**Product**
A complete propulsion arm for a four-arm spraying drone: arm tube, motor, propeller, speed controller and navigation lamp, delivered as one tested unit.

**Who needs it**
A firm that rents spraying drones to farms. Its units come back dirty, get hosed down and are sometimes dropped. Staff swap whole arms and broken blades at the field's edge.

**Performance**
- Lift 5.5 kg rated, 12 kg (118 N) briefly
- Runs from 12 to 14 lithium cells: 54 V nominal, 61 V at most
- Air up to 50 °C; pesticide, fertiliser and dust
- Water jets to IPX6

**Size and mass**
- Propeller circle within 700 mm
- Packed for transport: within 125 mm across the arm, and no more than 50 mm beyond the rotor axis
- At most 1.1 kg with tube and leads

**Fits to**
- Frame joints for carbon tube, 30 mm outside and 28 mm inside; rotor axis 405 mm from the tube's inner end
- Frame harness: XT90 supply plug and five-way JST GH signal plug at the tube's inner end. Both must draw out 400 mm to reach the hub
- Spray nozzle bracket under the rotor: two M3 holes, 14 or 28.5 mm apart

**Service**
- One person changes a blade in ten minutes with hex keys
- Motor, controller and lamp can be replaced separately

**Volume and cost**
- 2,000 a year
- Works cost of 160 euros at most

**The maker**
A drone motor maker with its own machining and winding. Moulds and dies must pay back within two years' output. Assembly is by hand at benches, without special presses or robots.

The designer's answer:

**What 118 N asks of the rotor**

Everything starts from the short 12 kg pull. A 622 mm circle has an area of 0.304 m², so the downwash is √(118 / (2 × 1.2 × 0.304)) = 12.7 m/s and the ideal power 118 × 12.7 = 1.5 kW. A 500 mm circle would need a quarter more. I stay at 622, which leaves 39 mm a side to the limit. At 5,495 rpm (575 rad/s) I allow 3.8 N m, or 2.19 kW, so the blades may waste about a third. Rated lift takes 1.9 N m.

A small geared motor could give that torque, but it brings a gearbox to seal and overhaul on a machine that lives in spray. A direct outrunner with a stator 62 mm across and 18 mm tall needs a shear in its gap of 3.8 / (2π × 0.031² × 0.018) = 35 kPa, and half of that at rated lift. That is reasonable with forced air, so there is no reducer. Wound for 160 rpm/V, the motor gives 0.06 N m/A: 63 A at the peak, which is 51 A rms in each phase lead. Full speed takes 5,495 / 160 = 34 V, below the 44 V of a 12-cell pack.

**Open motor, sealed electronics**

At full throttle the shaft takes 2,190 W. I reckon with 85% for motor and controller together, so the pack gives 2,190 / 0.85 = 2,580 W, or 48 A at 54 V. Some 390 W become heat in motor and controller. A closed motor this small can't shed its share, so I leave it open. Air enters between teeth on the cover, passes a foam filter and the windings, and leaves through 18 windows in the rotor cap, helped by six ribs. Water may enter and must leave again: the stator's slots and ends are coated with epoxy and its wire is enamelled, the two 698 bearings are stainless and sealed, a boss on the cap covers the upper one with a 0.4 mm gap, and the bearing tower's twelve lightening holes have drains.

Lift pulls the shaft upward. A washer and M4 screw under the lower bearing pass the 118 N to its inner ring, and its outer ring bears against a shoulder, so the press fit isn't loaded. The upper outer ring slides on a 30 N wave spring, which takes up tolerances.

**A propeller that packs**

A one-piece propeller turned along the arm would stand 311 mm beyond the axis, against 50 allowed. So each blade has its own hinge, 31 mm from the shaft. With the hub across the arm, both blades swing inboard and lie beside each other, 107 mm wide over their edges. Posts on the hub plate stop them at 95 degrees.

Each blade of about 45 g, with its centre of mass some 127 mm from the shaft, pulls 0.045 × 575² × 0.127 = 1,890 N. The pin is a steel sleeve, 5.97 mm outside and 4.1 inside, held at both ends by hub and plate. It bends to about 260 MPa, which 420 steel bears even unhardened. The pivot screw clamps plate, sleeve and hub solid, and a disc spring presses the root's acetal washers with 120 N. Friction therefore doesn't depend on how hard someone tightens the screw in a field. Hub and plate are milled 7075.

The blades are glass-filled nylon, 4,000 a year, which suits a mould, though its payback isn't worked out yet. A brass bush spreads the pull: 1,890 / (8 × 11) = 21 MPa on the nylon. Across the eye, tension is about 16 MPa. Bending worries me more. With the lift centred at 0.7 of the radius, 59 N acts 190 mm past the hinge, about 11 N m. In a root 6.3 mm thick that would be some 150 MPa before the blade's own pull straightens it, and moist nylon of this grade breaks at about 115 MPa. That relief is large, but I won't claim a number for it. So the root is 11 mm thick. Beside the eye 11 mm of width remain, with a section modulus of 11 × 11² / 6 = 222 mm³: bending makes 50 MPa, or 66 with the pull. The blade's inner half would be stressed nearly as high at 3.4 mm, so it is 5.5 mm thick where the root's rib ends, and thins outward from there. At that place 8.5 N m on about 125 mm³ make 68 MPa, or 78 with the pull. A root this thick can hide voids, so the gate feeds it at the heel, and sample blades are sawn through. A thrown blade can injure, so before the arm is released for flight, moist blades must survive overspeed on a guarded stand.

**Where the controller sits, and how its leads get into the tube**

Inside the frame the controller would stay drier, but three phase leads would run the arm's length, and a swapped arm would no longer be one tested unit. I put it on top of the tube, inboard of the motor, with its fins in the downwash. Twelve transistors press through a 1 mm thermal pad against a faced seat in the lid. The seal's 1.7 mm bead is squeezed to 1.2, and a fence inside backs it against jets.

The supply and signal leads must end at the tube's inner end. A hole in the tube's wall is the short way, but it cuts a 1 mm wall and gives the leads a carbon edge to chafe on. Instead they run outboard over the socket, turn round a silicone guide in the nose and return through the open end. The metre-long leads leave about 0.5 m spare, which lies in ten turns inside the tube, so the plugs can be drawn out.

**One mount for everything**

The mount holds the tube, motor, controller nose, cover, lamp and nozzle bracket. At peak lift the tube bends by 118 × 0.045 = 5.3 N m at the socket's mouth, and by at most 118 × 0.405 = 48 N m at its inner end. With a section modulus of 639 mm³ that is 75 MPa, low for roll-wrapped carbon. Two M3 screws draw the slit socket shut, and a cross screw under the shaft stops the tube from turning or pulling out.

Stainless steel would shrug off fertiliser, but the mass limit rules it out: mount and motor base, about 116 g in aluminium, would gain 220 g. They are anodised 6061. Cost settles how the mount is made. A billet of 51 × 46 × 70 mm weighs 440 g for a part of about 66 g. An extruded profile already has the hollow, the lead channel and the lugs, so the shop saws it, bores the socket and mills the ends.

**What is cut, cast or moulded**

Rotor cap, motor base, shaft and steel ring are turned, since the 0.35 mm air gap needs seats cut in one chucking. Lid and tray are hollow and carry fins, ears and lugs. Die casting gives these in one shot, mostly with 1.5 degrees of draft, and only the lid's rim, the transistors' seat, the lid's threaded holes and the holes in the tray's lugs are machined. Cover, guide and phase grommet are pressed in silicone: it stands heat and knocks, and grips what it fits. The 180,000 laminations a year call for a progressive die. Tube, bearings, magnets, springs, screws and plugs are bought.

**Bench order and field service**

The controller goes on the mount first, while the lead channel is open. Its leads slip sideways into the guide, and then the tube is pushed home, pinned and strapped. The three bullet connectors are joined, the motor is screwed on from below, and the silicone cover is pulled on. Lamp and propeller come last. The connectors let motor, controller and lamp be replaced separately, though a new controller means drawing the tube. For a blade, both pivot screws come out and the plate lifts off; the loose washers are the price of a light hinge.

**Check against the brief**

- Rated lift of 5.5 kg: torque is there; to be tested on a stand.
- Peak of 12 kg: torque is there, and by my sums the blades see 78 MPa against 115; to be tested, blades first. But 115 holds for a single pull at room temperature, and my sums leave out the notch at the eye. Strength at 50 °C under repeated load must be worked out before release, and the blade thickened wherever it falls short. I estimate the board's logic end at 110 °C at 9 kg already, so the peak is for bursts only; how long one may last is still to be derived from the parts' heat limits.
- Supply: met at the top in the layout, with 80 V capacitors and 100 V transistors against 61 V. Full speed on a drained 12-cell pack is to be tested: the windings' drop comes on top of the 34 V.
- Air at 50 °C: to be tested; I estimate 85 °C at the board's logic end in hover.
- Pesticide, fertiliser and dust: to be tested.
- Drops: not shown; the blows on lamp, hinges and tube need a sum and a drop test.
- IPX6: to be tested. Controller and lamp are sealed; the motor relies on coating and drainage. The lamp's connector under the cover has no seal and must get one.
- Propeller circle: met, about 623 mm.
- Packed size: met, 107 mm wide with the blades parallel to the tube, and 43.9 mm beyond the axis.
- Mass: met, but over my own budget of 819 g (760 for the module, 59 for the tube). The pieces add up to about 915 g before leads, and to about 980 with them, which is the mass I state for the arm.
- Tube and rotor position: met, 405.2 mm.
- Plugs: types and reach met, with about 0.5 m spare; whether the coil draws out freely is to be tested.
- Nozzle holes: met, three holes that give both spacings.
- Blade change in ten minutes: to be tested. The pivot screws need another lock first: thread locker must be renewed each time and takes hours to cure fully.
- Separate replacement: met.
- Works cost of 160 euros, and payback of the tools: not costed; both sums are due before tools are ordered. The extruded mount serves the cost.

design.py (build123d, millimetres) builds the pieces and their assembly, and ends with product, the parts list, where each made piece names the folder of its shop programs. Its other words: bodies: what moves as one, the first standing still; joins: how the copies of a body hold; joints: a tree, each at 0 in the pose drawn; holds_by: the pair that keeps a setting, or hand, or load; stops: copies that meet at the end of a range; cables: drawn only; order: each copy with the way it comes from, and how far; show: about six seconds of the product at work; stands: false if it is held, hung or bolted down; mounted: what a wall, door or bench holds; part_of: the larger machine; in_place: wound, tied or threaded where it sits; carries: the load of its use; yearly: how many are made in a year; spec: the ratings, loads, sizes and flows of such a product; drives: what moves each axis; tools: tool points with their payload. Part 1 of 2:

FILE: design.py
"""Propulsion arm module of a spraying multirotor: tube, mount, 6218 outrunner, folding propeller, speed controller and lamp."""

import functools
import math

from build123d import *


# x runs outward along the tube and z up the shaft. Places in the module count from where the two axes cross.
AXIS_HEIGHT = 23
PITCH = {2: 0.4, 2.5: 0.45, 3: 0.5, 4: 0.7}
TAP_DRILL = {2: 1.6, 2.5: 2.05, 3: 2.5, 4: 3.3}
CLEARANCE = {2: 2.4, 2.5: 2.9, 3: 3.4, 4: 4.3}
LEAD_IN = 0.3

# Tube and mount
TUBE_D, TUBE_LENGTH, TUBE_END = 30, 420, 14.8
TUBE_BORE = 28
SOCKET_D, SOCKET_DEPTH, SOCKET_LEAD_IN = 30.15, 60, 0.5  # socket for a 30 mm carbon arm tube
RAKE_LEAD_IN = (0.7, 30)  # width and angle of the chamfer along the raked mouth
PIN_HOLE, PIN_SEAT, PIN_SEAT_TOP = 3.2, 17, 3.3  # a flat in the profile seats the cross screw's head
MOUNT_D, MOUNT_SIDE, MOUNT_NOSE, DECK = 34, 18, 25, 23
MOUNT_CORE, CORE_LUG_Y, CORE_LUG_WIDTH = 26, 6.5, 6  # the profile's hollow, with two ribs for the lamp's screws
WALL_LOW, WALL_HIGH, WALL_STEP_Z, SIDE_FOOT_Z = 16, 14, 15, -3.5  # inner faces of the channel for the leads
FLANGE_X, FLANGE_Y, FLANGE_T, FLANGE_R = 15.8, 25.3, 3.5, 3.5
MOUTH_X, RAKE = -42.4, 38
STEP_X, STEP_Z = -36.5, 12  # the mount steps down under the controller
LUG_Y, LUG_FOOT_X, LUG_NOSE_X, LUG_ROOT_Z = (-6.6, 3.8), 10.2, 17, -17
SLIT, SLIT_Z = 1.2, -10
CLAMP_X, CLAMP_Z = (3, -16), -19.8
NOZZLE_Y, NOZZLE_X = -3.6, (7.5, 7.5 - 14, 7.5 - 28.5)  # nozzle face: M3 pairs 14 and 28.5 apart
DROP_X, DROP_Y, DROP_Z, DROP_CORNER = 8, 12.5, 6, 4.6  # the leads drop into the nose here
SIDE_SCREW_X, SIDE_SCREW_Y, SIDE_SCREW_Z = (19.5, -30.5), 22, 18
BUSH_D, BUSH_BORE, BUSH_FLANGE, BUSH_PLAY = 3.6, 2.6, (5, 0.6), 0.2  # the side screws tighten on bushes, not on the cover
GUIDE_X, GUIDE_D, GUIDE_SLOT = 2, 28.4, (1.3, 10.2, 3.6)  # lead guide in the tube's end; its slot's y, width and height
GUIDE_SLIT, GUIDE_PILOT, GUIDE_GRIP = 2, 3.5, 0.15  # the leads slip in through the slit; the pilot sticks in the mount's hollow
LANE_Z, TURN_X, RETURN_Z = 17.2, 10.5, -6  # the leads come over the socket, turn about this guide and run back under the cross screw
MOTOR_BOLT_R, MOTOR_BOLT_ANGLES = 25, (60, 120, 240, 300)
PILOT_D, PILOT_H, PILOT_SEAT = 32, 0.8, 1

# Cover
DRUM_R, DRUM_BORE_R, DRUM_Z, CHIN_R, CHIN_Z = 34, 31.3, 13, 26, 8
KEEL = [(10, -19), (13.8, -15), (17.2, -13), (18.7, -10.3), (22.8, 17), (22.8, DECK)]
TAIL_X, TAIL_Z = -53.6, 13
PANEL_FOOT = [(25.7, 22.1, 13), (28.4, 17.9, -12.6), (-27, 17.9, -12.6), (-46, 22.1, 13)]
PANEL_FACE = [(22, 23.4, 13), (23.9, 20.7, -9.3), (-11, 20.7, -9.3), (-27.5, 23.4, 13)]
NOSE_X, NOSE_R, NOSE_CHAMFER, NOSE_ROOT, NOSE_BLEND = 38.5, 15.4, (35.4, 17.5), (26, 18.8), 4
NOSE_BORE = 28.4  # 2% under the lamp, so that the nose grips it and keeps spray out
TEETH, TOOTH_WIDTH, TOOTH_H, TOOTH_R = 12, 9.6, 4, 33.4
NOTCH_WIDTH, NOTCH_LEAN, PIN_WINDOW, COVER_PLAY, COVER_SQUEEZE = 5.2, 10, 6, 0.1, 0.2
HEAD_ROOM, KEY_ROOM = (6, 3.4), 3.6  # for the clamp screws' heads and their key

# Motor base, from its mounting face
BASE_R, BASE_FLAT_R, BASE_CONE_H, BASE_T = 30.8, 28, 2.8, 4.8
SHOULDER_D, SHOULDER_H, TOWER_D, TOWER_H = 36.3, 10.6, 34, 28.5
SPOKE_ANGLES, SPOKE_WIDTH, SPOKE_BOSS_D = (20, 60, 120, 160, 200, 240, 300, 340), 2.6, 7
AIR_R, AIR_CORNER = (19.2, 28.8), 1.7
LIGHT_HOLES, LIGHT_R, LIGHT_D, LIGHT_DEPTH = 12, 13.25, 4.8, 23
DRAIN_D = 2  # under each of those holes
KEY_R, KEY_AT, KEY_PLAY = 3, 19, 0.05  # a round keyway clocks the laminations
BEARING_BORE, BEARING_D, BEARING_W, BEARING_INNER_D = 8, 19, 6, 11.5  # seats for 698 bearings
LOW_BEARING_H, BEARING_SEAT_D, BEARING_SLIDE_D, BEARING_LAND_D = 5, 18.99, 19.01, 16  # the lower outer ring is pressed in, the upper one slides
PRELOAD_SPRING, PRELOAD_WAVES, PRELOAD_H = (15.4, 18.8, 0.25), 3, 1.2  # 2.3 high when free; it lifts the upper outer ring with 30 N, the way the thrust pulls
SPACER_D, SPACER_BORE, RETAINER_T = 11, 8.1, 1.5
SPACER_LENGTH = TOWER_H - LOW_BEARING_H - 2 * BEARING_W
FILTER_D, FILTER_T = 69, 3
PHASE_RISE_X, FILTER_SLOT = 25.8, (4, 11)  # the phase leads rise through one air window and the filter
FILTER_SLIT = 1.5  # it lets the filter be drawn out from under the stator
LINER_GRIP, LINER_WALL, LINER_FLANGE = 0.15, 1, (0.8, 0.6)  # the grommet in that window

# Stator: 24 slots in delta, two parallel paths, 12 turns a tooth for about 160 rpm/V; the wires between the coils are left out
STATOR_D, SLOTS = 62, 24
SHEET_T, SHEETS = 0.2, 90
STATOR_BORE, YOKE_R, STEM_WIDTH, STEM_R, SHOE_R, SLOT_MOUTH, SLOT_CORNER = 34.06, 19.6, 3.1, 29.5, 30.2, 1.8, 0.3  # 92 uWb make 1.7 T in a stem
COAT_T, COAT_R = 0.2, (18.5, 30.8)  # epoxy on the slots and both ends of the stack
COIL_R, COIL_BUILD, COIL_END = (20, 29.2), (0.8, 2), 2.2  # copper fills 54% of a slot
STACK_H = SHEETS * SHEET_T

# Rotor: the cap counts from its top face
CAP_TOP, CAP_D, CAP_LIP, CAP_FOOT_D, CAP_H = 60.5, 71.55, 0.6, 70.3, 7
SKIRT_D, SKIRT_BORE, SKIRT_H, CAP_PLATE = 66.39, 64.4, 2, 1
FAN_RIBS, FAN_RIB_WIDTH, FAN_RIB_H, FAN_CORNER, CAP_BOSS_R = 6, 1.6, 5.5, 3.2, 13.5
SLINGER_GAP = 0.4  # the boss covers the upper bearing and flings water off it
COMB_H, COMB_SLOT = 2.5, 6.15  # teeth on the skirt space the magnets and take their torque
WINDOWS, WINDOW_WIDTH, WINDOW_H, WINDOW_CORNER = 18, 10.4, 5.2, 1.6
RING_D, RING_BORE, RING_H, RING_EDGE = 69.3, 66.3, 21.5, 0.2
POLES, MAGNET_ARC, MAGNET_H, AIR_GAP, GLUE_LINE = 28, 10.5, 18, 0.35, 0.03
STUB_D, STUB_H = 5.98, 3.9  # propeller face: 6 mm centring stub
COLLAR_D, COLLAR_H, COLLAR_SUNK, SHAFT_PRESS_D, SHAFT_SHORT = 10, 2, 0.5, 8.03, 0.6
SHAFT_TAP, SHAFT_DRILL = 8.5, 11
PROP_BOLT_R = 10  # propeller face: four M3 on PCD 20
SHAFT_Z = DECK + LOW_BEARING_H + SHAFT_SHORT

# Propeller hub, along its own x
HINGE_R, HUB_H, HUB_FLANGE_T, HUB_PAD_T = 31, 10, 1.8, 1.5
HUB_BAR, HUB_BOSS_R, HUB_BORE, HUB_COUNTERBORE = (69, 12), 4.1, 6, (6, 5)
HUB_FLANGE = [(13, 11.4), (18.5, 7.9), (34, 7.9), (38.5, 5.5)]
HUB_NOTCH = (5.6, 4.8, 1)  # width, inner end, depth
POCKET_X, POCKET, POCKET_CORNER, HUB_POCKET_DEPTH = 19.8, (11.4, 8.6), 2.6, 8
ROOT_T, ROOT_R, WASHER_T, WASHER_D, WASHER_BORE = 11, 9.5, 0.5, 14, 6.2
SLEEVE_D, SLEEVE_BORE, SLEEVE_SEAT_D, SLEEVE_SEAT = 5.97, 4.1, 6, 1.5
EYE_D, EYE_BORE = 8, 6.1  # a bush moulded into the root spreads the blade's pull
SPRING, SPRING_H, SHIM = (6.2, 12.5, 0.35), 0.6, (6, 12, 0.5)  # a DIN 2093 disc spring, 0.8 high when free, sets each blade's friction with 120 N
ROOT_GAP, SPRING_TRAVEL = 0.35, 0.25  # under the root; a rocking root sets its washer down on the hub after this travel
WASHER_SEAT = (WASHER_D + 0.2, WASHER_T - ROOT_GAP + SPRING_TRAVEL)
SPRING_SEAT = (SPRING[1] + 0.2, WASHER_T - ROOT_GAP + SHIM[2] + SPRING_H)
PLATE_T, PLATE_FLANGE_T, PLATE_SLOT = 3.5, 1.5, (22.6, 4)
PLATE_FLANGE = [(11.5, 3.9), (16, 7.9), (34, 7.9), (38.5, 5.5)]
PLATE_CREST = [(11.5, 3.9), (16, 7.9), (20.5, 7.9), (36, 3.9)]
PLATE_POCKET, PLATE_POCKET_CORNER, PLATE_CHAMFER = [(13.8, 2.4), (16.8, 4.9), (20.3, 4.9), (25.5, 3.5)], 2, 0.4
POST_X, POST_Y, POST_PLAY = (16.4, 20.8), (5.2, 7.9), 0.25
FOLD = 95
JAW = ROOT_GAP + ROOT_T + WASHER_T
ROOT_Z = ROOT_GAP + ROOT_T / 2
HUB_SLEEVE_SEAT = SPRING_SEAT[1] + SLEEVE_SEAT

# Blade, from its hinge and the middle of its root: x, leading edge y and z, trailing edge y and z, thickness, camber
BLADE_SHANK = [(5, 7.2, 0, -7.2, 0, 4.4, 0), (15, 10.8, 0, -9.6, -2.3, 4.7, 0.6), (25, 12.7, 0, -14.2, -6, 5, 1.6), (35, 13.3, 0, -20.5, -10.2, 5.3, 2.8), (44, 13.4, 0, -31.5, -15.4, 5.5, 4)]
BLADE_SPAN = [BLADE_SHANK[-1], (88, 12.2, 0, -28.6, -10.9, 5.1, 3.1), (132, 10.7, -0.3, -26.3, -8.1, 4.3, 2.4), (176, 9.1, -1, -24.1, -6.8, 3.4, 1.9), (220, 7.4, -1.9, -21.5, -6.3, 2.6, 1.5),
              (263, 5.6, -3, -18.4, -6.2, 2, 1.2)]
BLADE_TIP = [BLADE_SPAN[-1], (280, -2.3, -4.2, -17, -7, 1.6, 0.6)]
EDGE_T = 0.8
RIB = [(0, ROOT_R - 0.4), (8, ROOT_R - 0.6), (37, 4.2), (41, 1.8)]
NECK_LENGTH, RIB_FOOT, HEEL = 10, -1.4, ROOT_R - 0.2

# Controller, from the middle of its seam
CASE_X, SEAM_Z = -82.2, 21
CASE_L, CASE_W, CASE_WALL, DRAFT = 84, 36.6, 2, 1.5
CORNER_X, CORNER_Y, CORNER_R, CORNER_H = 40.2, 16.5, 4, 9.8
LID_DECK, LID_BLOCK, LID_STEP, FIN_TOP, PATCH_TOP = 7.5, 10.7, 12.5, 15.3, 19
FINS, FIN_PITCH, FIN_ROOT, FIN_TIP, FIN_CORNER = 8, 4.6, 2.2, 1.6, 2
FIN_BLOCKS, LONG_FIN_END, TAIL_FIN = ((-22.2, -14.6), (-32, -24.4)), -11.6, (-41.8, -39.6, -34.4)
STEP_FROM, HUMP_FROM, SLOPE_FROM, PATCH_X, PATCH_Y, BROW_X = 3.7, 7.3, 2.2, 9, 13.4, 38.6
GROOVE_WIDTH, SIDE_GROOVES, SIDE_GROOVE_X, SIDE_GROOVE_PITCH, SIDE_GROOVE_Y = 2.7, 5, 30.5, 4.25, 13
FRONT_GROOVE_X, REAR_GROOVE_X, RELIEF_X = 35, 9.3, 33
CEILING, HUMP_ROOM, TOP_ROOM = 5.5, (9, 31.3, 15.3, 13.3), (10.4, 33.2, 12, 17.3)  # x from, x to, half width, height
SEAT, SEAT_Z, SEAT_STOCK = (-33, 1.8, 9.4), 3.75, 0.3  # the seat over the transistors and the rim are faced
BOARD_Z, BOARD_T, BOARD_L, BOARD_W, BOARD_CORNER_R = 0.6, 1.6, 78, 31.4, 4.8
BOARD_SCREWS, BOARD_BOSS_D = [(5.6, 12.5), (5.6, -12.5), (-36.4, 6.5), (-36.4, -6.5)], 4.8
CASE_TAP, CASE_DRILL, BOARD_TAP, BOARD_DRILL = 4.8, 6.2, 4.1, 5.1
TRAY_H, TRAY_FLOOR = 6, 1.5
SEAL_GAP, SEAL_T, SEAL_STOP_D = 1.2, 1.7, 5.4  # four bosses stop the lid when the seal's bead is squeezed by 0.5
SEAL_WEB, SEAL_BEAD, FENCE_T, FENCE_TOP = 0.7, (0.2, 1.1), 1, -0.3  # the bead's edges count from the wall's inside; a fence on the tray backs the seal
EAR_X, EAR_Y, EAR_R, EAR_H = -17.8, 21.5, 3.2, 4
TRAY_LUG_X, TRAY_LUG_Y, TRAY_LUG_TOP, SADDLE = (45.5, 56), (MOUNT_SIDE + 0.1, 20.5), 0.5, (-38, 26, 5)
GROMMET_Y, GROMMET_Z, GROMMET_SQUEEZE, LEAD_GRIP, LEAD_Z = 13.2, (-3.8, 1.5), 0.4, 0.9, -1.15
SUPPLY_D, PHASE_D, SIGNAL_D, LAMP_LEAD_D = 3.4, 3.4, 2.4, 1.6  # supply and phase leads are 14 AWG silicone wire
SUPPLY_Y, PHASE_Y, SIGNAL_Y, LAMP_LEAD_Y = 8, (-4.1, 0, 4.1), 11.4, -11.3
LEG_X, SWITCH_Y, SWITCH_PITCH, SWITCH = (-4, -15.6, -27.2), 5.5, 5.8, (5, 6, 0.75)  # three bridge legs; each switch is two transistors, cooled through their metal tops
PAD_T = 1
CAN_D, CAN_H, CAN_BASE, CAN_X, CAN_Y = 10, 12.8, (10.3, 3), (16.3, 27.1), 6  # 0.4 is free round the largest can, and 2 over its vent
SUPPLY_PAD_X, SIGNAL_PAD_X = 27, 34
STRAP_WIDTH, STRAP_T, STRAP_EAR_T, STRAP_KNEE = 8, 1.5, 3.4, (18.6, 8)
LINER_T, LINER_GAP = 1, 0.7  # the strap's ears seat on the tray's, and foam tape grips the tube with about 70 N

# Plugs, all out of sight
SUPPLY_PLUG, SIGNAL_PLUG, LAMP_PLUG = (21, 10.2, 21.6), (6, 7.5, 4.2), (5, 3.6, 4.4)  # XT90, five-way JST GH, two-way PicoBlade
PLUG_X, SUPPLY_POLE, SIGNAL_PLUG_Y = TUBE_END - TUBE_LENGTH - 1, 5.5, 8.5  # their faces stand at the tube's open end
SPARE_X, SPARE_R, SPARE_TURNS = (-110, -338), 10.7, 10  # the rest of the 1000 long leads lies coiled in the tube, so the plugs draw out
BULLET_D, BULLET_SLEEVE_D, BULLET_PIN, BULLET_SOCKET = 3.5, 5.2, (7, 6.5), 12  # the pin's body and tip, and the socket's length
BULLETS = [(-4, -4.4, 19.4, 0), (-24, 0, 19.85, 0), (-9, 4.4, 19.4, 180)]  # x, y, z and turn of each joint: stagger and gender key the three phases
LAMP_PLUG_AT = (-6, -12.2, 15.65)  # it lies between the socket and the wall

# Lamp, along its own z from the back of its holder
HOLDER_D, LAMP_H = 29, 14.6
HOLDER_FLOOR, HOLDER_BORE, HOLDER_SHOULDER = 7, 22.3, 5.5
BEZEL_THREAD, BEZEL_PITCH, THREAD_RELIEF, BEZEL_GAP = 27, 0.75, 1.5, 0.5
BEZEL_LIP, BEZEL_MOUTH, BEZEL_NOTCH = 1, 24.4, 2  # four notches for a pin spanner run out through the rim
LENS_FLANGE, LENS_SKIRT_D, LENS_SKIRT, LENS_NOTCH = (25.8, 1.5), 22, 3.2, (4, 2)
ORING_CORD, ORING_GAP, ORING_SEAT_D, SCREW_SEAL_SEAT_D = 1, 0.78, 24.4, 4.5  # O-rings 22 x 1 under the lens and 2 x 1 round the screws
LAMP_SCREW_Y, LAMP_SCREW_HOLE, LAMP_TAP, LAMP_DRILL = 8.5, 2.2, 4.5, 6
LAMP_LEAD_AT, LAMP_BOARD_D, LAMP_BOARD_T = (-5.5, -7), 22, 1.6
LAMP_LEAD_HOLE, LAMP_GROMMET_D, LAMP_GROMMET_FLANGE = 3, 3.2, (4.4, 1)
LENS_DOME_D, LENS_RIM, LENS_H = 24, 1, 4.3
LENS_BORE, LENS_CEILING, FACET_PITCH, FACET_LINES, FACET_DEPTH = 20, 0.2, 3.2, 7, 0.35
HOLDER_H = LAMP_H - BEZEL_LIP - LENS_FLANGE[1]
BEZEL_H = LAMP_H - HOLDER_SHOULDER - BEZEL_GAP


def polar(radius, angle):
    return radius * math.cos(math.radians(angle)), radius * math.sin(math.radians(angle))


def both_sides(half):
    """A closed outline from the points of its right half."""
    return [*half, *((-a, b) for a, b in reversed(half))]


def four_quarters(quarter):
    """A closed outline from the points of its first quarter."""
    return both_sides([*quarter, *((a, -b) for a, b in reversed(quarter))])


def outline(points, plane=Plane.XY, radius=0):
    """A flat face through the points, its corners rounded."""
    if sum(a[0] * b[1] - a[1] * b[0] for a, b in zip(points, [*points[1:], points[0]])) < 0:
        points = points[::-1]
    with BuildSketch(plane) as face:
        with BuildLine():
            Polyline(points, close=True)
        make_face()
        if radius:
            fillet(face.vertices(), radius)
    return face.sketch


def ring_section(bore, outside, height, edge=0):
    """Half the section of a ring that stands on z = 0."""
    a, b = bore / 2, outside / 2
    if not edge:
        return [(a, 0), (b, 0), (b, height), (a, height)]
    return [(a + edge, 0), (b - edge, 0), (b, edge), (b, height - edge), (b - edge, height), (a + edge, height), (a, height - edge), (a, edge)]


def drill_point(diameter, angle=140):
    return diameter / 2 / math.tan(math.radians(angle / 2))


@functools.cache
def blind_hole(diameter, depth, thread=0, thread_depth=0):
    """The room of a hole drilled down from z = 0, depth to its tip, and of its thread."""
    r = diameter / 2
    mouth = [(thread / 2, 0), (thread / 2, -thread_depth), (r, -thread_depth)] if thread else [(r, 0)]
    with BuildPart() as hole:
        revolve(outline([(0, 0), *mouth, (r, drill_point(diameter) - depth), (0, -depth)], Plane.XZ))
    return hole.part


def mount_section():
    """The extruded profile, across the tube."""
    with BuildSketch() as section:
        Circle(MOUNT_D / 2)
        add(outline([(LUG_Y[0], -AXIS_HEIGHT), (LUG_Y[1], -AXIS_HEIGHT), (LUG_Y[1], 0), (LUG_Y[0], 0)]))
        wall = [(MOUNT_SIDE - 3, SIDE_FOOT_Z - 4), (MOUNT_SIDE, SIDE_FOOT_Z), (MOUNT_SIDE, DECK - FLANGE_T), (FLANGE_Y, DECK - FLANGE_T), (FLANGE_Y, DECK),
                (WALL_HIGH, DECK), (WALL_HIGH, WALL_STEP_Z), (WALL_LOW, WALL_STEP_Z - 1.5), (WALL_LOW, 8.5), (MOUNT_SIDE - 3, 7.5)]
        add(outline(wall))
        add(outline([(-y, z) for y, z in reversed(wall)]))
        add(outline([(PIN_SEAT, SIDE_FOOT_Z - 4), (MOUNT_SIDE + 1, SIDE_FOOT_Z - 4), (MOUNT_SIDE + 1, PIN_SEAT_TOP + 2), (PIN_SEAT, PIN_SEAT_TOP)]), mode=Mode.SUBTRACT)
        Circle(MOUNT_CORE / 2, mode=Mode.SUBTRACT)
        with Locations(*((side * (CORE_LUG_Y + 4), 0) for side in (1, -1))):
            RectangleRounded(8, CORE_LUG_WIDTH, 1)
        fillet([v for v in section.vertices() if abs(math.hypot(v.X, v.Y) - MOUNT_CORE / 2) < 0.01 and abs(v.Y) > 1], 1)
    return section.sketch


MOTOR_BOLTS = [polar(MOTOR_BOLT_R, angle) for angle in MOTOR_BOLT_ANGLES]
PROP_BOLTS = [polar(PROP_BOLT_R, 45 + 90 * k) for k in range(4)]
CORNERS = [(a * CORNER_X, b * CORNER_Y) for a in (1, -1) for b in (1, -1)]
SOCKET_MOUTH = TUBE_END - SOCKET_DEPTH
RAKE_SLOPE = math.tan(math.radians(RAKE))


def deck_outline():
    """The deck from above: its flange stays only under the motor."""
    with BuildSketch() as deck:
        Rectangle(-2 * SOCKET_MOUTH, 2 * MOUNT_SIDE)
        RectangleRounded(2 * FLANGE_X, 2 * FLANGE_Y, FLANGE_R)
        fillet([v for v in deck.vertices() if abs(abs(v.X) - FLANGE_X) + abs(abs(v.Y) - MOUNT_SIDE) < 0.01], 1.6)
    return deck.sketch


def lug_relief():
    """What is cut away before the clamp lugs, seen from the side."""
    with BuildSketch() as relief:
        add(outline([(LUG_FOOT_X, -AXIS_HEIGHT), (LUG_NOSE_X, LUG_ROOT_Z), (MOUNT_NOSE + 12, LUG_ROOT_Z), (MOUNT_NOSE + 12, -AXIS_HEIGHT - 12), (LUG_FOOT_X - 3, -AXIS_HEIGHT - 12)]))
        fillet(relief.vertices().sort_by_distance((LUG_NOSE_X, LUG_ROOT_Z))[0], DROP_CORNER)
    return relief.sketch


def lead_drop():
    with BuildSketch() as drop:
        with Locations((DROP_X + 12, 0)):
            RectangleRounded(24, 2 * DROP_Y, DROP_CORNER)
    return drop.sketch


def rake_edge(outward):
    """A section of the chamfer along the raked mouth, this many of its widths outside the socket."""
    width, angle = RAKE_LEAD_IN
    rim, radius = SOCKET_D / 2 + width, SOCKET_D / 2 + outward * width
    rise = RAKE_SLOPE * rim
    middle = MOUTH_X + (1 - outward) * width / math.tan(math.radians(angle))
    with BuildSketch(Plane((middle, 0, 0), x_dir=(-rise, 0, radius), z_dir=(radius, 0, rise))) as edge:
        Ellipse(math.hypot(radius, rise), radius)
    return edge.sketch


def make_mount():
    with BuildPart() as mount:
        extrude(Plane.YZ.offset(SOCKET_MOUTH) * mount_section(), MOUNT_NOSE - SOCKET_MOUTH)
        # raked mouth, step under the controller, and the nose of the clamp lugs
        low, high = -AXIS_HEIGHT - 1, DECK + 1
        extrude(outline([(MOUTH_X - RAKE_SLOPE * low, low), (MOUTH_X - RAKE_SLOPE * high, high), (-70, high), (-70, low)], Plane.XZ), 30, both=True, mode=Mode.SUBTRACT)
        extrude(outline([(-70, STEP_Z), (STEP_X, STEP_Z), (STEP_X, high), (-70, high)], Plane.XZ), 30, both=True, mode=Mode.SUBTRACT)
        extrude(Plane.XZ * lug_relief(), MOUNT_SIDE, both=True, mode=Mode.SUBTRACT)
        extrude(deck_outline(), high, both=True, mode=Mode.INTERSECT)
        # socket with its lead-in, and the slit
        socket = [(SOCKET_MOUTH, 0), (SOCKET_MOUTH, SOCKET_D / 2 + SOCKET_LEAD_IN), (SOCKET_MOUTH + SOCKET_LEAD_IN, SOCKET_D / 2), (TUBE_END, SOCKET_D / 2), (TUBE_END, 0)]
        revolve(outline(socket), Axis.X, mode=Mode.SUBTRACT)
        loft([rake_edge(1.5), rake_edge(-0.5)], ruled=True, mode=Mode.SUBTRACT)
        with Locations((0, 0, -AXIS_HEIGHT)):
            Box(100, SLIT, 2 * (AXIS_HEIGHT + SLIT_Z), mode=Mode.SUBTRACT)
        # way down for the leads, and the motor's pilot
        extrude(Plane.XY.offset(DROP_Z) * lead_drop(), DECK, mode=Mode.SUBTRACT)
        with Locations((0, 0, DECK)):
            Cylinder(PILOT_D / 2, 2 * PILOT_SEAT, mode=Mode.SUBTRACT)
        with Locations(*((x, y, DECK) for x, y in MOTOR_BOLTS)):
            Hole(CLEARANCE[3] / 2, FLANGE_T)
        # cross holes: clear on the +y side, tapped on the other
        for side, pin, clamp in ((1, PIN_HOLE, CLEARANCE[3]), (-1, 3, 3)):
            with BuildSketch(Plane.XZ):
                Circle(pin / 2)
                with Locations(*((x, CLAMP_Z) for x in CLAMP_X)):
                    Circle(clamp / 2)
            extrude(amount=-side * MOUNT_SIDE, mode=Mode.SUBTRACT)
        with BuildSketch(Plane.XZ):
            with Locations(*((x, SIDE_SCREW_Z) for x in SIDE_SCREW_X)):
                Circle(2.5 / 2)
        extrude(amount=MOUNT_SIDE, both=True, mode=Mode.SUBTRACT)
        with Locations(*((x, NOZZLE_Y, -AXIS_HEIGHT) for x in NOZZLE_X)):
            Hole(3 / 2, AXIS_HEIGHT - 12)
        with Locations(Plane.YZ.offset(MOUNT_NOSE)), Locations((LAMP_SCREW_Y, 0), (-LAMP_SCREW_Y, 0)):
            add(blind_hole(TAP_DRILL[2], LAMP_DRILL, 2, LAMP_TAP), mode=Mode.SUBTRACT)
    return mount.part


@functools.cache
def cover_room():
    """All that the cover leaves free for the mount, the motor's foot and the controller; it is open upward."""
    top, rear, side = DECK + TOOTH_H + 3, TAIL_X - 5, MOUNT_SIDE + COVER_PLAY
    with BuildPart() as room:
        revolve(outline([(0, CHIN_Z + 3), (CHIN_R - 1, CHIN_Z + 3), (DRUM_BORE_R, DRUM_Z + 2), (DRUM_BORE_R, top), (0, top)], Plane.XZ))
        # pads that the front bushes hold against the mount
        with BuildSketch():
            with Locations(*((FLANGE_X + 0.2 + 10, s * (side + 10)) for s in (1, -1))):
                RectangleRounded(20, 20, 1.5)
        extrude(amount=top, mode=Mode.SUBTRACT)
        with BuildSketch(Plane.YZ.offset(rear)):
            Circle(MOUNT_D / 2 + COVER_PLAY)
            add(outline(both_sides([(side - 3, SIDE_FOOT_Z - 4.1), (side, SIDE_FOOT_Z - 0.1), (side, top)])))
            add(outline([(LUG_Y[0] - COVER_PLAY, 0), (LUG_Y[0] - COVER_PLAY, LUG_ROOT_Z - 0.2), (LUG_Y[1] + COVER_PLAY, LUG_ROOT_Z - 0.2), (LUG_Y[1] + COVER_PLAY, 0)]))
        extrude(amount=MOUNT_NOSE + COVER_PLAY - rear)
        # between the wings lie the controller's nose and its screw heads
        wing, sill = TRAY_LUG_Y[1] + COVER_PLAY, SEAM_Z - TRAY_H - COVER_PLAY
        extrude(outline(both_sides([(side, STEP_Z - 1), (side + 1, STEP_Z), (side + 1, sill), (wing, sill), (wing, top)]), Plane.YZ.offset(rear)), -rear - 21)
        # slot for the clamp lugs, with notches for the screw heads
        with Locations(*((x, LUG_Y[1], CLAMP_Z) for x in CLAMP_X)):
            Box(*HEAD_ROOM, 12, align=(Align.CENTER, Align.MIN, Align.CENTER))
        with Locations((LUG_NOSE_X + 1.5, sum(LUG_Y) / 2, LUG_ROOT_Z)):
            Box(LUG_NOSE_X + 1.5 - rear, LUG_Y[1] - LUG_Y[0] + 2 * COVER_PLAY, 5, align=(Align.MAX, Align.CENTER, Align.MAX))
    return room.part


def make_cover():
    keel_z = KEEL[0][1]
    with BuildPart() as cover:
        # keel: round in front, raked behind
        extrude(outline(both_sides(KEEL), Plane.YZ.offset(TAIL_X)), DRUM_R - TAIL_X)
        with BuildSketch(Plane.XY.offset(keel_z)):
            with Locations((DRUM_R, 0)):
                Rectangle(2 * DRUM_R, 2 * DRUM_R)
            Circle(DRUM_R, mode=Mode.SUBTRACT)
        extrude(amount=DECK - keel_z, mode=Mode.SUBTRACT)
        extrude(outline([(TAIL_X, TAIL_Z), (TAIL_X + RAKE_SLOPE * (TAIL_Z - keel_z), keel_z), (TAIL_X, keel_z)], Plane.XZ), DRUM_R, both=True, mode=Mode.SUBTRACT)
        # a raised panel on each flank
        for side in (1, -1):
            loft([Face(Wire.make_polygon([(x, side * y, z) for x, y, z in rim])) for rim in (PANEL_FOOT, PANEL_FACE)], ruled=True)
        # drum under the motor, and the nose round the lamp
        revolve(outline([(0, CHIN_Z), (CHIN_R, CHIN_Z), (DRUM_R, DRUM_Z), (DRUM_R, DECK), (0, DECK)], Plane.XZ))
        with BuildSketch() as nose:
            with BuildLine():
                Polyline(NOSE_ROOT, (NOSE_ROOT[0], 0), (NOSE_X, 0), (NOSE_X, NOSE_R))
                Spline((NOSE_X, NOSE_R), NOSE_CHAMFER, NOSE_ROOT, tangents=((-1, 1.1), (-1, 0.1)))
            make_face()
        revolve(axis=Axis.X)
        fillet(cover.faces().filter_by(GeomType.REVOLUTION).edges().sort_by(SortBy.LENGTH)[-1], NOSE_BLEND)
        # teeth that guard the air inlet
        with BuildPart(mode=Mode.PRIVATE) as tooth:
            extrude(outline(both_sides([(TOOTH_WIDTH / 2 + 0.3, DECK - 2), (TOOTH_WIDTH / 2 - 0.1, DECK + TOOTH_H)]), Plane.YZ.offset(DRUM_BORE_R - 2), 0.9), 5)
            Cylinder(TOOTH_R, 80, mode=Mode.INTERSECT)
            Cylinder(DRUM_BORE_R, 80, mode=Mode.SUBTRACT)
        with PolarLocations(0, TEETH - 2, -135, 360 / TEETH * (TEETH - 2)):
            add(tooth.part)
        add(cover_room(), mode=Mode.SUBTRACT)
        # seats and holes of the four bushes, windows over the cross screw, ways for the clamp's key and the tips of its screws, and the lamp's bore
        for side in (1, -1):
            with BuildSketch(Plane.XZ.offset(side * (SIDE_SCREW_Y - BUSH_FLANGE[1] + COVER_SQUEEZE))):
                with Locations((SIDE_SCREW_X[0], SIDE_SCREW_Z + 7)):
                    SlotCenterToCenter(15, NOTCH_WIDTH, rotation=90)
                SlotCenterPoint(Vector(SIDE_SCREW_X[1], SIDE_SCREW_Z) + polar(4, 90 + NOTCH_LEAN), (SIDE_SCREW_X[1], SIDE_SCREW_Z), NOTCH_WIDTH + 0.4)
            extrude(amount=side * 10, mode=Mode.SUBTRACT)
        with BuildSketch(Plane.XZ):
            Circle(PIN_WINDOW / 2)
            with Locations(*((x, SIDE_SCREW_Z) for x in SIDE_SCREW_X)):
                Circle(BUSH_D / 2)
        extrude(amount=DRUM_R, both=True, mode=Mode.SUBTRACT)
        with BuildSketch(Plane.XZ):
            with Locations(*((x, CLAMP_Z) for x in CLAMP_X)):
                Circle(KEY_ROOM / 2)
        extrude(amount=DRUM_R, both=True, mode=Mode.SUBTRACT)
        with Locations(Plane.YZ.offset(NOSE_X)):
            Hole(NOSE_BORE / 2, NOSE_X - MOUNT_NOSE + 1)
    return cover.part


SIDE_BUSH_LENGTH = SIDE_SCREW_Y - MOUNT_SIDE
SIDE_BUSH_OUTSIDE = [(BUSH_D / 2 - 0.2, 0), (BUSH_D / 2, 0.2), (BUSH_D / 2, SIDE_BUSH_LENGTH - BUSH_FLANGE[1]), (BUSH_FLANGE[0] / 2, SIDE_BUSH_LENGTH - BUSH_FLANGE[1]),
                     (BUSH_FLANGE[0] / 2, SIDE_BUSH_LENGTH)]


def make_side_bush():
    with BuildPart() as bush:
        revolve(outline([(BUSH_BORE / 2, 0), *SIDE_BUSH_OUTSIDE, (BUSH_BORE / 2, SIDE_BUSH_LENGTH)], Plane.XZ))
    return bush.part


RUN_Z = SEAM_Z + LEAD_Z
TURN_R = (LANE_Z - RETURN_Z) / 2


def guide_slot():
    """The way of the leads through the guide, up to its round nose, and the slit that they come in by."""
    y, width, height = GUIDE_SLOT
    with BuildPart() as slot:
        with BuildSketch(Plane.YZ.offset(GUIDE_X)):
            with Locations((y, RETURN_Z)):
                SlotOverall(width, height)
                Rectangle(GUIDE_SLIT, TUBE_D / 2, align=(Align.CENTER, Align.MAX))
        extrude(amount=MOUNT_NOSE - GUIDE_X)
        extrude(outline([(TURN_X, RETURN_Z), (MOUNT_NOSE, RETURN_Z), (MOUNT_NOSE, 0), (TURN_X, 0)], Plane.XZ.offset(-y)), width / 2, both=True)
        with Locations(Plane.XZ), Locations((TURN_X, LANE_Z - TURN_R)):
            Cylinder(TURN_R - height / 2 - 0.1, TUBE_D, mode=Mode.SUBTRACT)
    return slot.part


def make_lead_guide():
    """It plugs the tube and keeps the leads off its carbon edge; half a turn round the nose takes a pull off the solder."""
    with BuildPart() as guide:
        # the nose fits between the mount's ribs, which clock it
        with BuildSketch(Plane.XZ):
            with Locations((TURN_X, LANE_Z - TURN_R)):
                Circle(TURN_R - GUIDE_SLOT[2] / 2 - 0.1)
        extrude(amount=CORE_LUG_Y + GUIDE_GRIP, both=True)
        revolve(outline([(TUBE_END, 0), (TUBE_END, TUBE_D / 2), (MOUNT_NOSE, TUBE_D / 2 - 1), (MOUNT_NOSE, 0)]), Axis.X, mode=Mode.INTERSECT)
        # the pilot lies under them, and centres it for the tube
        pilot, tip = MOUNT_CORE / 2 + GUIDE_GRIP, TUBE_END + GUIDE_PILOT
        with BuildPart():
            revolve(outline([(TUBE_END, 0), (TUBE_END, pilot), (tip - 1, pilot), (tip, pilot - 0.6), (tip, 0)]), Axis.X)
            split(bisect_by=Plane.XY.offset(-CORE_LUG_WIDTH / 2 - 1.5), keep=Keep.BOTTOM)
        revolve(outline([(GUIDE_X, 0), (GUIDE_X, GUIDE_D / 2 - 1.5), (GUIDE_X + 3, GUIDE_D / 2), (TUBE_END, GUIDE_D / 2), (TUBE_END, 0)]), Axis.X)
        add(guide_slot(), mode=Mode.SUBTRACT)
    return guide.part


BASE_OUTSIDE = [(PILOT_D / 2 - 0.02 - LEAD_IN, -PILOT_H), (PILOT_D / 2 - 0.02, LEAD_IN - PILOT_H), (PILOT_D / 2 - 0.02, 0), (BASE_FLAT_R, 0), (BASE_R, BASE_CONE_H), (BASE_R, BASE_T),
                (SHOULDER_D / 2, BASE_T), (SHOULDER_D / 2, SHOULDER_H), (TOWER_D / 2, SHOULDER_H), (TOWER_D / 2, TOWER_H - 0.5), (TOWER_D / 2 - 0.5, TOWER_H)]
SEAT_R, SLIDE_R, PRELOAD_Z = BEARING_SEAT_D / 2, BEARING_SLIDE_D / 2, TOWER_H - BEARING_W - PRELOAD_H
BASE_INSIDE = [(SLIDE_R + LEAD_IN, TOWER_H), (SLIDE_R, TOWER_H - LEAD_IN), (SLIDE_R, PRELOAD_Z), (BEARING_LAND_D / 2, PRELOAD_Z),
               (BEARING_LAND_D / 2, LOW_BEARING_H + BEARING_W), (SEAT_R, LOW_BEARING_H + BEARING_W), (SEAT_R, LEAD_IN - PILOT_H), (SEAT_R + LEAD_IN, -PILOT_H)]
LIGHT_AT = [polar(LIGHT_R, (k + 0.5) * 360 / LIGHT_HOLES) for k in range(LIGHT_HOLES)]


def air_windows():
    """The openings between the spokes of the motor base."""
    with BuildSketch() as windows:
        Circle(AIR_R[1])
        Circle(AIR_R[0], mode=Mode.SUBTRACT)
        for angle in SPOKE_ANGLES:
            width = SPOKE_BOSS_D if angle in MOTOR_BOLT_ANGLES else SPOKE_WIDTH
            Rectangle(BASE_R, width, rotation=angle, align=(Align.MIN, Align.CENTER), mode=Mode.SUBTRACT)
        fillet(windows.vertices(), AIR_CORNER)
    return windows.sketch


def make_motor_base():
    with BuildPart() as base:
        revolve(outline(BASE_OUTSIDE + BASE_INSIDE, Plane.XZ))
        extrude(air_windows(), BASE_T, mode=Mode.SUBTRACT)
        with Locations(*MOTOR_BOLTS):
            Hole(3 / 2, BASE_T)
        with Locations(*((x, y, TOWER_H) for x, y in LIGHT_AT)):
            add(blind_hole(LIGHT_D, LIGHT_DEPTH), mode=Mode.SUBTRACT)
        with Locations(*LIGHT_AT):
            Hole(DRAIN_D / 2, TOWER_H)
        with Locations((KEY_AT, 0, SHOULDER_H)):
            Cylinder(KEY_R, TOWER_H, align=(Align.CENTER, Align.CENTER, Align.MIN), mode=Mode.SUBTRACT)
    return base.part


def make_phase_grommet():
    window, (reach, thickness) = air_windows().faces().sort_by(Axis.X)[-1], LINER_FLANGE
    with BuildPart() as grommet:
        for grow, start, height, mode in ((LINER_GRIP, 0, BASE_T, Mode.ADD), (reach, BASE_T, thickness, Mode.ADD), (-LINER_WALL, 0, BASE_T + thickness, Mode.SUBTRACT)):
            with BuildSketch(Plane.XY.offset(start)):
                add(window)
                offset(amount=grow)
            extrude(amount=height, mode=mode)
    return grommet.part


def make_dust_filter():
    with BuildPart() as pad:
        with BuildSketch():
            Circle(FILTER_D / 2)
            Circle(SHOULDER_D / 2, mode=Mode.SUBTRACT)
            with Locations((PHASE_RISE_X, 0)):
                SlotOverall(FILTER_SLOT[1], FILTER_SLOT[0], rotation=90, mode=Mode.SUBTRACT)
            Rectangle(FILTER_D, FILTER_SLIT, align=(Align.MIN, Align.CENTER), mode=Mode.SUBTRACT)
        extrude(amount=FILTER_T)
    return pad.part


def slot_outline():
    """One winding slot about +x, as corners with their radii; it runs out through the rim."""
    half = math.pi / SLOTS
    flank = [(r * math.cos(half) + STEM_WIDTH / 2 * math.sin(half), r * math.sin(half) - STEM_WIDTH / 2 * math.cos(half), SLOT_CORNER) for r in (YOKE_R, STEM_R)]
    side = [*flank, (SHOE_R, SLOT_MOUTH / 2, SLOT_CORNER), (STATOR_D / 2 + 0.6, SLOT_MOUTH / 2, 0)]
    return [*((x, -y, r) for x, y, r in side), *reversed(side)]


def winding_slots(coat=0):
    with BuildSketch() as slot:
        add(outline([(x, y) for x, y, _ in slot_outline()]))
        fillet(slot.vertices().filter_by_position(Axis.X, 0, STATOR_D / 2), SLOT_CORNER)
        if coat:
            offset(amount=-coat)
    with BuildSketch() as slots:
        with PolarLocations(0, SLOTS, 180 / SLOTS):
            add(slot.sketch)
    return slots.sketch


def make_lamination():
    with BuildPart() as sheet:
        with BuildSketch():
            Circle(STATOR_BORE / 2)
            with Locations((KEY_AT, 0)):
                Circle(KEY_R - KEY_PLAY, mode=Mode.SUBTRACT)
        bore = extrude(amount=SHEET_T, mode=Mode.PRIVATE)
        with BuildSketch():
            Circle(STATOR_D / 2)
            add(winding_slots(), mode=Mode.SUBTRACT)
        extrude(amount=SHEET_T)
        add(bore, mode=Mode.SUBTRACT)
    return sheet.part


def make_stator_coat():
    """The insulation of the bonded stack; bore and rim are masked."""
    with BuildPart() as coat:
        with BuildSketch():
            Circle(COAT_R[1])
            Circle(COAT_R[0], mode=Mode.SUBTRACT)
            add(winding_slots(COAT_T), mode=Mode.SUBTRACT)
        extrude(amount=STACK_H / 2 + COAT_T, both=True)
        with BuildSketch():
            Circle(STATOR_D / 2)
            add(winding_slots(), mode=Mode.SUBTRACT)
        extrude(amount=STACK_H / 2, both=True, mode=Mode.SUBTRACT)
    return coat.part


def make_coil():
    """The winding of the tooth on +x, about the middle of the stack."""
    width, height = STEM_WIDTH + 2 * COAT_T, STACK_H + 2 * COAT_T
    with BuildPart() as coil:
        for radius, build in zip(COIL_R, COIL_BUILD):
            with BuildSketch(Plane.YZ.offset(radius)):
                RectangleRounded(width + 2 * build, height + 2 * COIL_END, build + 0.8)
        loft()
        Box(STATOR_D, width, height, mode=Mode.SUBTRACT)
    return coil.part


CAP_DEPTH = CAP_H + SKIRT_H
COMB_END = CAP_DEPTH + COMB_H
CAP_OUTSIDE = [(CAP_D / 2 - 0.2, 0), (CAP_D / 2, -0.2), (CAP_D / 2, -CAP_LIP), (CAP_FOOT_D / 2, -CAP_H), (SKIRT_D / 2, -CAP_H), (SKIRT_D / 2, LEAD_IN - COMB_END), (SKIRT_D / 2 - LEAD_IN, -COMB_END)]
CAP_RECESS = [(SKIRT_BORE / 2, -COMB_END), (SKIRT_BORE / 2, -CAP_DEPTH)]
CAP_INSIDE = [(BEARING_BORE / 2, -CAP_DEPTH), (BEARING_BORE / 2, -COLLAR_H - LEAD_IN), (BEARING_BORE / 2 + LEAD_IN, -COLLAR_H), (COLLAR_D / 2 + 0.1, -COLLAR_H), (COLLAR_D / 2 + 0.1, 0)]
WINDOW_Z = -CAP_PLATE - WINDOW_H / 2
WINDOW_ANGLES = [(k + 0.5) * 360 / WINDOWS for k in range(WINDOWS)]
WINDOW_FLOOR = 31.4


def fan_pockets():
    """The rooms between the fan ribs under the cap."""
    with BuildSketch() as pockets:
        Circle(SKIRT_BORE / 2)
        Circle(CAP_BOSS_R, mode=Mode.SUBTRACT)
        with PolarLocations(0, FAN_RIBS):
            Rectangle(CAP_D, FAN_RIB_WIDTH, align=(Align.MIN, Align.CENTER), mode=Mode.SUBTRACT)
        fillet(pockets.vertices(), FAN_CORNER)
    return pockets.sketch


def make_rotor_cap():
    with BuildPart() as cap:
        revolve(outline(CAP_OUTSIDE + CAP_RECESS + CAP_INSIDE, Plane.XZ))
        for depth, boss in ((FAN_RIB_H, CAP_BOSS_R), (CAP_DEPTH - SLINGER_GAP, SPACER_D / 2)):
            with BuildSketch(Plane.XY.offset(-depth)):
                Circle(SKIRT_BORE / 2)
                Circle(boss, mode=Mode.SUBTRACT)
            extrude(amount=-CAP_DEPTH, mode=Mode.SUBTRACT)
        with BuildSketch(Plane.XY.offset(-CAP_DEPTH)):
            with PolarLocations(SKIRT_BORE / 2, POLES):
                Rectangle(4, COMB_SLOT)
        extrude(amount=-COMB_H, mode=Mode.SUBTRACT)
        extrude(Plane.XY.offset(-CAP_PLATE) * fan_pockets(), -CAP_DEPTH, mode=Mode.SUBTRACT)
        with BuildSketch(Plane.YZ.offset(WINDOW_FLOOR)):
            with Locations((0, WINDOW_Z)):
                RectangleRounded(WINDOW_WIDTH, WINDOW_H, WINDOW_CORNER)
        window = extrude(amount=6, mode=Mode.PRIVATE)
        with PolarLocations(0, WINDOWS, WINDOW_ANGLES[0]):
            add(window, mode=Mode.SUBTRACT)
        with Locations(*PROP_BOLTS):
            Hole(3 / 2, CAP_DEPTH)
    return cap.part


def make_rotor_ring():
    with BuildPart() as ring:
        revolve(outline(ring_section(RING_BORE, RING_D, RING_H, RING_EDGE), Plane.XZ))
    return ring.part


def make_magnet():
    with BuildPart() as magnet:
        revolve(outline(ring_section(STATOR_D + 2 * AIR_GAP, RING_BORE - 2 * GLUE_LINE, MAGNET_H), Plane.XZ), revolution_arc=MAGNET_ARC)
    return magnet.part


SHAFT_TOP = CAP_TOP - SHAFT_Z
SHAFT_OUTSIDE = [(BEARING_BORE / 2 - LEAD_IN, 0), (BEARING_BORE / 2, LEAD_IN), (BEARING_BORE / 2, SHAFT_TOP - CAP_DEPTH), (SHAFT_PRESS_D / 2, SHAFT_TOP - CAP_DEPTH),
                 (SHAFT_PRESS_D / 2, SHAFT_TOP - COLLAR_H), (COLLAR_D / 2, SHAFT_TOP - COLLAR_H), (COLLAR_D / 2, SHAFT_TOP - COLLAR_SUNK),
                 (STUB_D / 2 + COLLAR_SUNK, SHAFT_TOP - COLLAR_SUNK), (STUB_D / 2, SHAFT_TOP), (STUB_D / 2, SHAFT_TOP + STUB_H - LEAD_IN), (STUB_D / 2 - LEAD_IN, SHAFT_TOP + STUB_H)]


def make_shaft():
    with BuildPart() as shaft:
        revolve(outline([(0, 0), *SHAFT_OUTSIDE, (0, SHAFT_TOP + STUB_H)], Plane.XZ))
        add(blind_hole(TAP_DRILL[4], SHAFT_DRILL, 4, SHAFT_TAP), rotation=(180, 0, 0), mode=Mode.SUBTRACT)
    return shaft.part


def make_bearing_spacer():
    with BuildPart() as spacer:
        revolve(outline(ring_section(SPACER_BORE, SPACER_D, SPACER_LENGTH), Plane.XZ))
    return spacer.part

def make_retainer():
    with BuildPart() as washer:
        revolve(outline(ring_section(CLEARANCE[4], SPACER_D, RETAINER_T), Plane.XZ))
    return washer.part


def make_preload_spring():
    """A wave spring, as it sits."""
    bore, outside, thickness = PRELOAD_SPRING
    rise, steps = (PRELOAD_H - thickness) / 2, 8
    with BuildPart() as wave:
        for k in range(steps + 1):
            with BuildSketch(Plane.XZ.rotated((0, 0, k * 360 / PRELOAD_WAVES / steps))):
                with Locations(((bore + outside) / 4, PRELOAD_H / 2 - rise * math.cos(2 * math.pi * k / steps))):
                    Rectangle((outside - bore) / 2, thickness)
        loft()
    with BuildPart() as spring:
        with PolarLocations(0, PRELOAD_WAVES):
            add(wave.part)
    return spring.part


def make_bearing_inner():
    with BuildPart() as ring:
        revolve(outline(ring_section(BEARING_BORE, BEARING_INNER_D, BEARING_W), Plane.XZ))
    return ring.part


def make_bearing_outer():
    with BuildPart() as ring:
        revolve(outline(ring_section(BEARING_INNER_D + 0.4, BEARING_D, BEARING_W, LEAD_IN), Plane.XZ))
    return ring.part


HINGES = [(HINGE_R, 0), (-HINGE_R, 0)]
HUB_CORNER = 2.7


def hub_foot(pads=False):
    """The hub's body with its four screw bosses; a round pad under each blade widens it."""
    with BuildSketch() as foot:
        RectangleRounded(*HUB_BAR, 4)
        with Locations(*PROP_BOLTS):
            Circle(HUB_BOSS_R)
        fillet(foot.vertices().filter_by_position(Axis.X, -HUB_BAR[0] / 4, HUB_BAR[0] / 4), HUB_CORNER)
        if pads:
            with Locations(*((x * 0.97, y) for x, y in HINGES)):
                Circle(WASHER_D / 2)
            fillet([v for v in foot.vertices() if abs(abs(v.Y) - HUB_BAR[1] / 2) < 0.01 and abs(v.X) > HUB_BAR[0] / 4], HUB_CORNER)
    return foot.sketch


def flange_outline(quarter):
    return outline(four_quarters(quarter), radius=HUB_CORNER)


def hub_pockets():
    with BuildSketch() as pockets:
        with Locations((POCKET_X, 0), (-POCKET_X, 0)):
            RectangleRounded(*POCKET, POCKET_CORNER)
    return pockets.sketch


def make_hub():
    with BuildPart() as hub:
        extrude(hub_foot(), HUB_H)
        extrude(Plane.XY.offset(HUB_H) * hub_foot(pads=True), -HUB_FLANGE_T - HUB_PAD_T)
        extrude(Plane.XY.offset(HUB_H) * flange_outline(HUB_FLANGE), -HUB_FLANGE_T)
        extrude(Plane.XY.offset(HUB_H) * hub_pockets(), -HUB_POCKET_DEPTH, mode=Mode.SUBTRACT)
        width, inner, depth = HUB_NOTCH
        with BuildSketch(Plane.XY.offset(HUB_H)):
            with Locations((0, inner + 6), (0, -inner - 6)):
                SlotOverall(12, width, rotation=90)
        extrude(amount=-depth, mode=Mode.SUBTRACT)
        with Locations((0, 0, HUB_H)):
            Hole(HUB_BORE / 2, HUB_H)
            with Locations(*PROP_BOLTS):
                CounterBoreHole(CLEARANCE[3] / 2, HUB_COUNTERBORE[0] / 2, HUB_COUNTERBORE[1], HUB_H)
            with Locations(*HINGES):
                CounterBoreHole(4 / 2, SLEEVE_SEAT_D / 2, HUB_SLEEVE_SEAT, HUB_H)
                CounterBoreHole(SPRING_SEAT[0] / 2, WASHER_SEAT[0] / 2, WASHER_SEAT[1], SPRING_SEAT[1])
    return hub.part


def plate_posts():
    with BuildSketch() as posts:
        with GridLocations(sum(POST_X), sum(POST_Y), 2, 2):
            RectangleRounded(POST_X[1] - POST_X[0], POST_Y[1] - POST_Y[0], 0.8)
    return posts.sketch


def plate_pockets():
    """They follow the crest's outline."""
    with BuildSketch() as pockets:
        with PolarLocations(0, 2):
            add(outline([*PLATE_POCKET, *((x, -y) for x, y in reversed(PLATE_POCKET))], radius=PLATE_POCKET_CORNER))
    return pockets.sketch


def make_hub_plate():
    with BuildPart() as plate:
        extrude(flange_outline(PLATE_FLANGE), PLATE_FLANGE_T)
        extrude(flange_outline(PLATE_CREST), PLATE_T)
        extrude(plate_posts(), POST_PLAY - JAW)
        extrude(plate_pockets(), PLATE_T, mode=Mode.SUBTRACT)
        with BuildSketch():
            SlotOverall(*PLATE_SLOT)
        extrude(amount=PLATE_T, mode=Mode.SUBTRACT)
        chamfer(plate.edges().group_by(Axis.Z)[-1], PLATE_CHAMFER)
        with Locations(Plane.XY.rotated((180, 0, 0))), Locations(*HINGES):
            CounterBoreHole(CLEARANCE[4] / 2, SLEEVE_SEAT_D / 2, SLEEVE_SEAT, PLATE_T)
    return plate.part


SLEEVE_LENGTH = HUB_SLEEVE_SEAT + JAW + SLEEVE_SEAT  # the pivot screw clamps plate, sleeve and hub solid


def make_pivot_sleeve():
    with BuildPart() as sleeve:
        revolve(outline(ring_section(SLEEVE_BORE, SLEEVE_D, SLEEVE_LENGTH), Plane.XZ))
        chamfer(sleeve.edges().filter_by(GeomType.CIRCLE).group_by(SortBy.RADIUS)[-1], LEAD_IN)
    return sleeve.part


def make_friction_washer():
    with BuildPart() as washer:
        with BuildSketch():
            Circle(WASHER_D / 2)
            Circle(WASHER_BORE / 2, mode=Mode.SUBTRACT)
        extrude(amount=WASHER_T)
    return washer.part


def make_disc_spring():
    """As it sits, on its outer rim."""
    bore, outside, thickness = SPRING
    with BuildPart() as spring:
        revolve(outline([(outside / 2, 0), (outside / 2, thickness), (bore / 2, SPRING_H), (bore / 2, SPRING_H - thickness)], Plane.XZ))
    return spring.part


def make_shim():
    with BuildPart() as shim:
        revolve(outline(ring_section(*SHIM), Plane.XZ))
    return shim.part


def make_blade_bush():
    with BuildPart() as bush:
        revolve(outline(ring_section(EYE_BORE, EYE_D, ROOT_T), Plane.XZ))
    return bush.part


def aerofoil_point(row, share, side):
    """A point at that share of the chord, on the upper face (1), the mean line (0) or the lower face (-1)."""
    x, nose_y, nose_z, tail_y, tail_z, thickness, camber = row
    form = 5 * (0.2969 * math.sqrt(share) - 0.126 * share - 0.3516 * share**2 + 0.2843 * share**3 - 0.1036 * share**4)
    half = (thickness - 0.55 * EDGE_T) * form + EDGE_T / 2 * math.sqrt(share)
    return Vector(x, nose_y + (tail_y - nose_y) * share, nose_z + (tail_z - nose_z) * share + 4 * camber * share * (1 - share) + side * half)


def aerofoil(row):
    points = [aerofoil_point(row, (k / 7) ** 2, math.copysign(1, k)) for k in range(-7, 8)]
    return Face(Wire([Edge.make_spline(points, parameters=list(range(len(points)))), Edge.make_line(points[-1], points[0])]))


def make_blade():
    with BuildPart() as blade:
        for rows in (BLADE_SHANK, BLADE_SPAN, BLADE_TIP):
            loft([aerofoil(row) for row in rows])
        # flat root, and the rib that runs out from it
        with BuildSketch():
            Circle(ROOT_R)
            Rectangle(NECK_LENGTH, 2 * ROOT_R, align=(Align.MIN, Align.CENTER))
        extrude(amount=ROOT_T / 2, both=True, taper=5)
        rib = [*RIB, *((x, -y) for x, y in reversed(RIB))]
        extrude(outline(rib, Plane.XY.offset(RIB_FOOT)), ROOT_T / 2 - RIB_FOOT, taper=20)
        extrude(outline(rib, Plane.XY.offset(RIB_FOOT)), -ROOT_T / 2 - RIB_FOOT, taper=20)
        Hole(EYE_D / 2, ROOT_T)
        # a flat on the heel, where the gate is cut off
        with Locations((-HEEL, 0, 0)):
            Box(2, ROOT_R, 2 * ROOT_T, align=(Align.MAX, Align.CENTER, Align.CENTER), mode=Mode.SUBTRACT)
    return blade.part


def case_outline():
    """Lid and tray at the seam."""
    with BuildSketch() as plan:
        Rectangle(CASE_L, CASE_W)
        with Locations(*CORNERS):
            Circle(CORNER_R)
        fillet(plan.vertices(), 1.5)
    return plan.sketch


def case_room(inset=0):
    """The room inside them at the seam."""
    with BuildSketch() as plan:
        Rectangle(CASE_L - 2 * (CASE_WALL + inset), CASE_W - 2 * (CASE_WALL + inset))
        with Locations(*CORNERS):
            Circle(CORNER_R + inset, mode=Mode.SUBTRACT)
        fillet(plan.vertices(), max(1, 1 - inset))
    return plan.sketch


def pad(x0, x1, half_width, z, corner=1):
    """A rounded rectangle on the centre line, at height z."""
    with BuildSketch(Plane.XY.offset(z)) as face:
        with Locations(((x0 + x1) / 2, 0)):
            RectangleRounded(x1 - x0, 2 * half_width, corner)
    return face.sketch


FIN_Y = [(k - (FINS - 1) / 2) * FIN_PITCH for k in range(FINS)]
GAP_Y = [(a + b) / 2 for a, b in zip(FIN_Y, FIN_Y[1:])]


def fin_row(profile, places):
    """Fins with this side view, which taper from the deck up."""
    with BuildPart() as fin:
        with BuildSketch(Plane.XZ) as side:
            add(outline(profile))
            fillet(side.vertices().filter_by_position(Axis.Y, FIN_TOP - 0.1, FIN_TOP + 0.1), FIN_CORNER)
        extrude(amount=FIN_ROOT, both=True)
        thinning = (FIN_ROOT - FIN_TIP) / 2 / (FIN_TOP - LID_DECK)
        with BuildSketch(Plane.YZ) as section:
            foot = [(FIN_ROOT / 2 + 0.7, LID_DECK - 1), (FIN_ROOT / 2 + 0.7, LID_DECK), (FIN_ROOT / 2, LID_DECK)]
            add(outline(both_sides([*foot, (FIN_ROOT / 2 - thinning * (PATCH_TOP - LID_DECK), PATCH_TOP)])))
            fillet(section.vertices().sort_by_distance((0, LID_DECK))[:2], 0.6)
        extrude(amount=CASE_L, both=True, mode=Mode.INTERSECT)
    return [Pos(0, y) * fin.part for y in places]
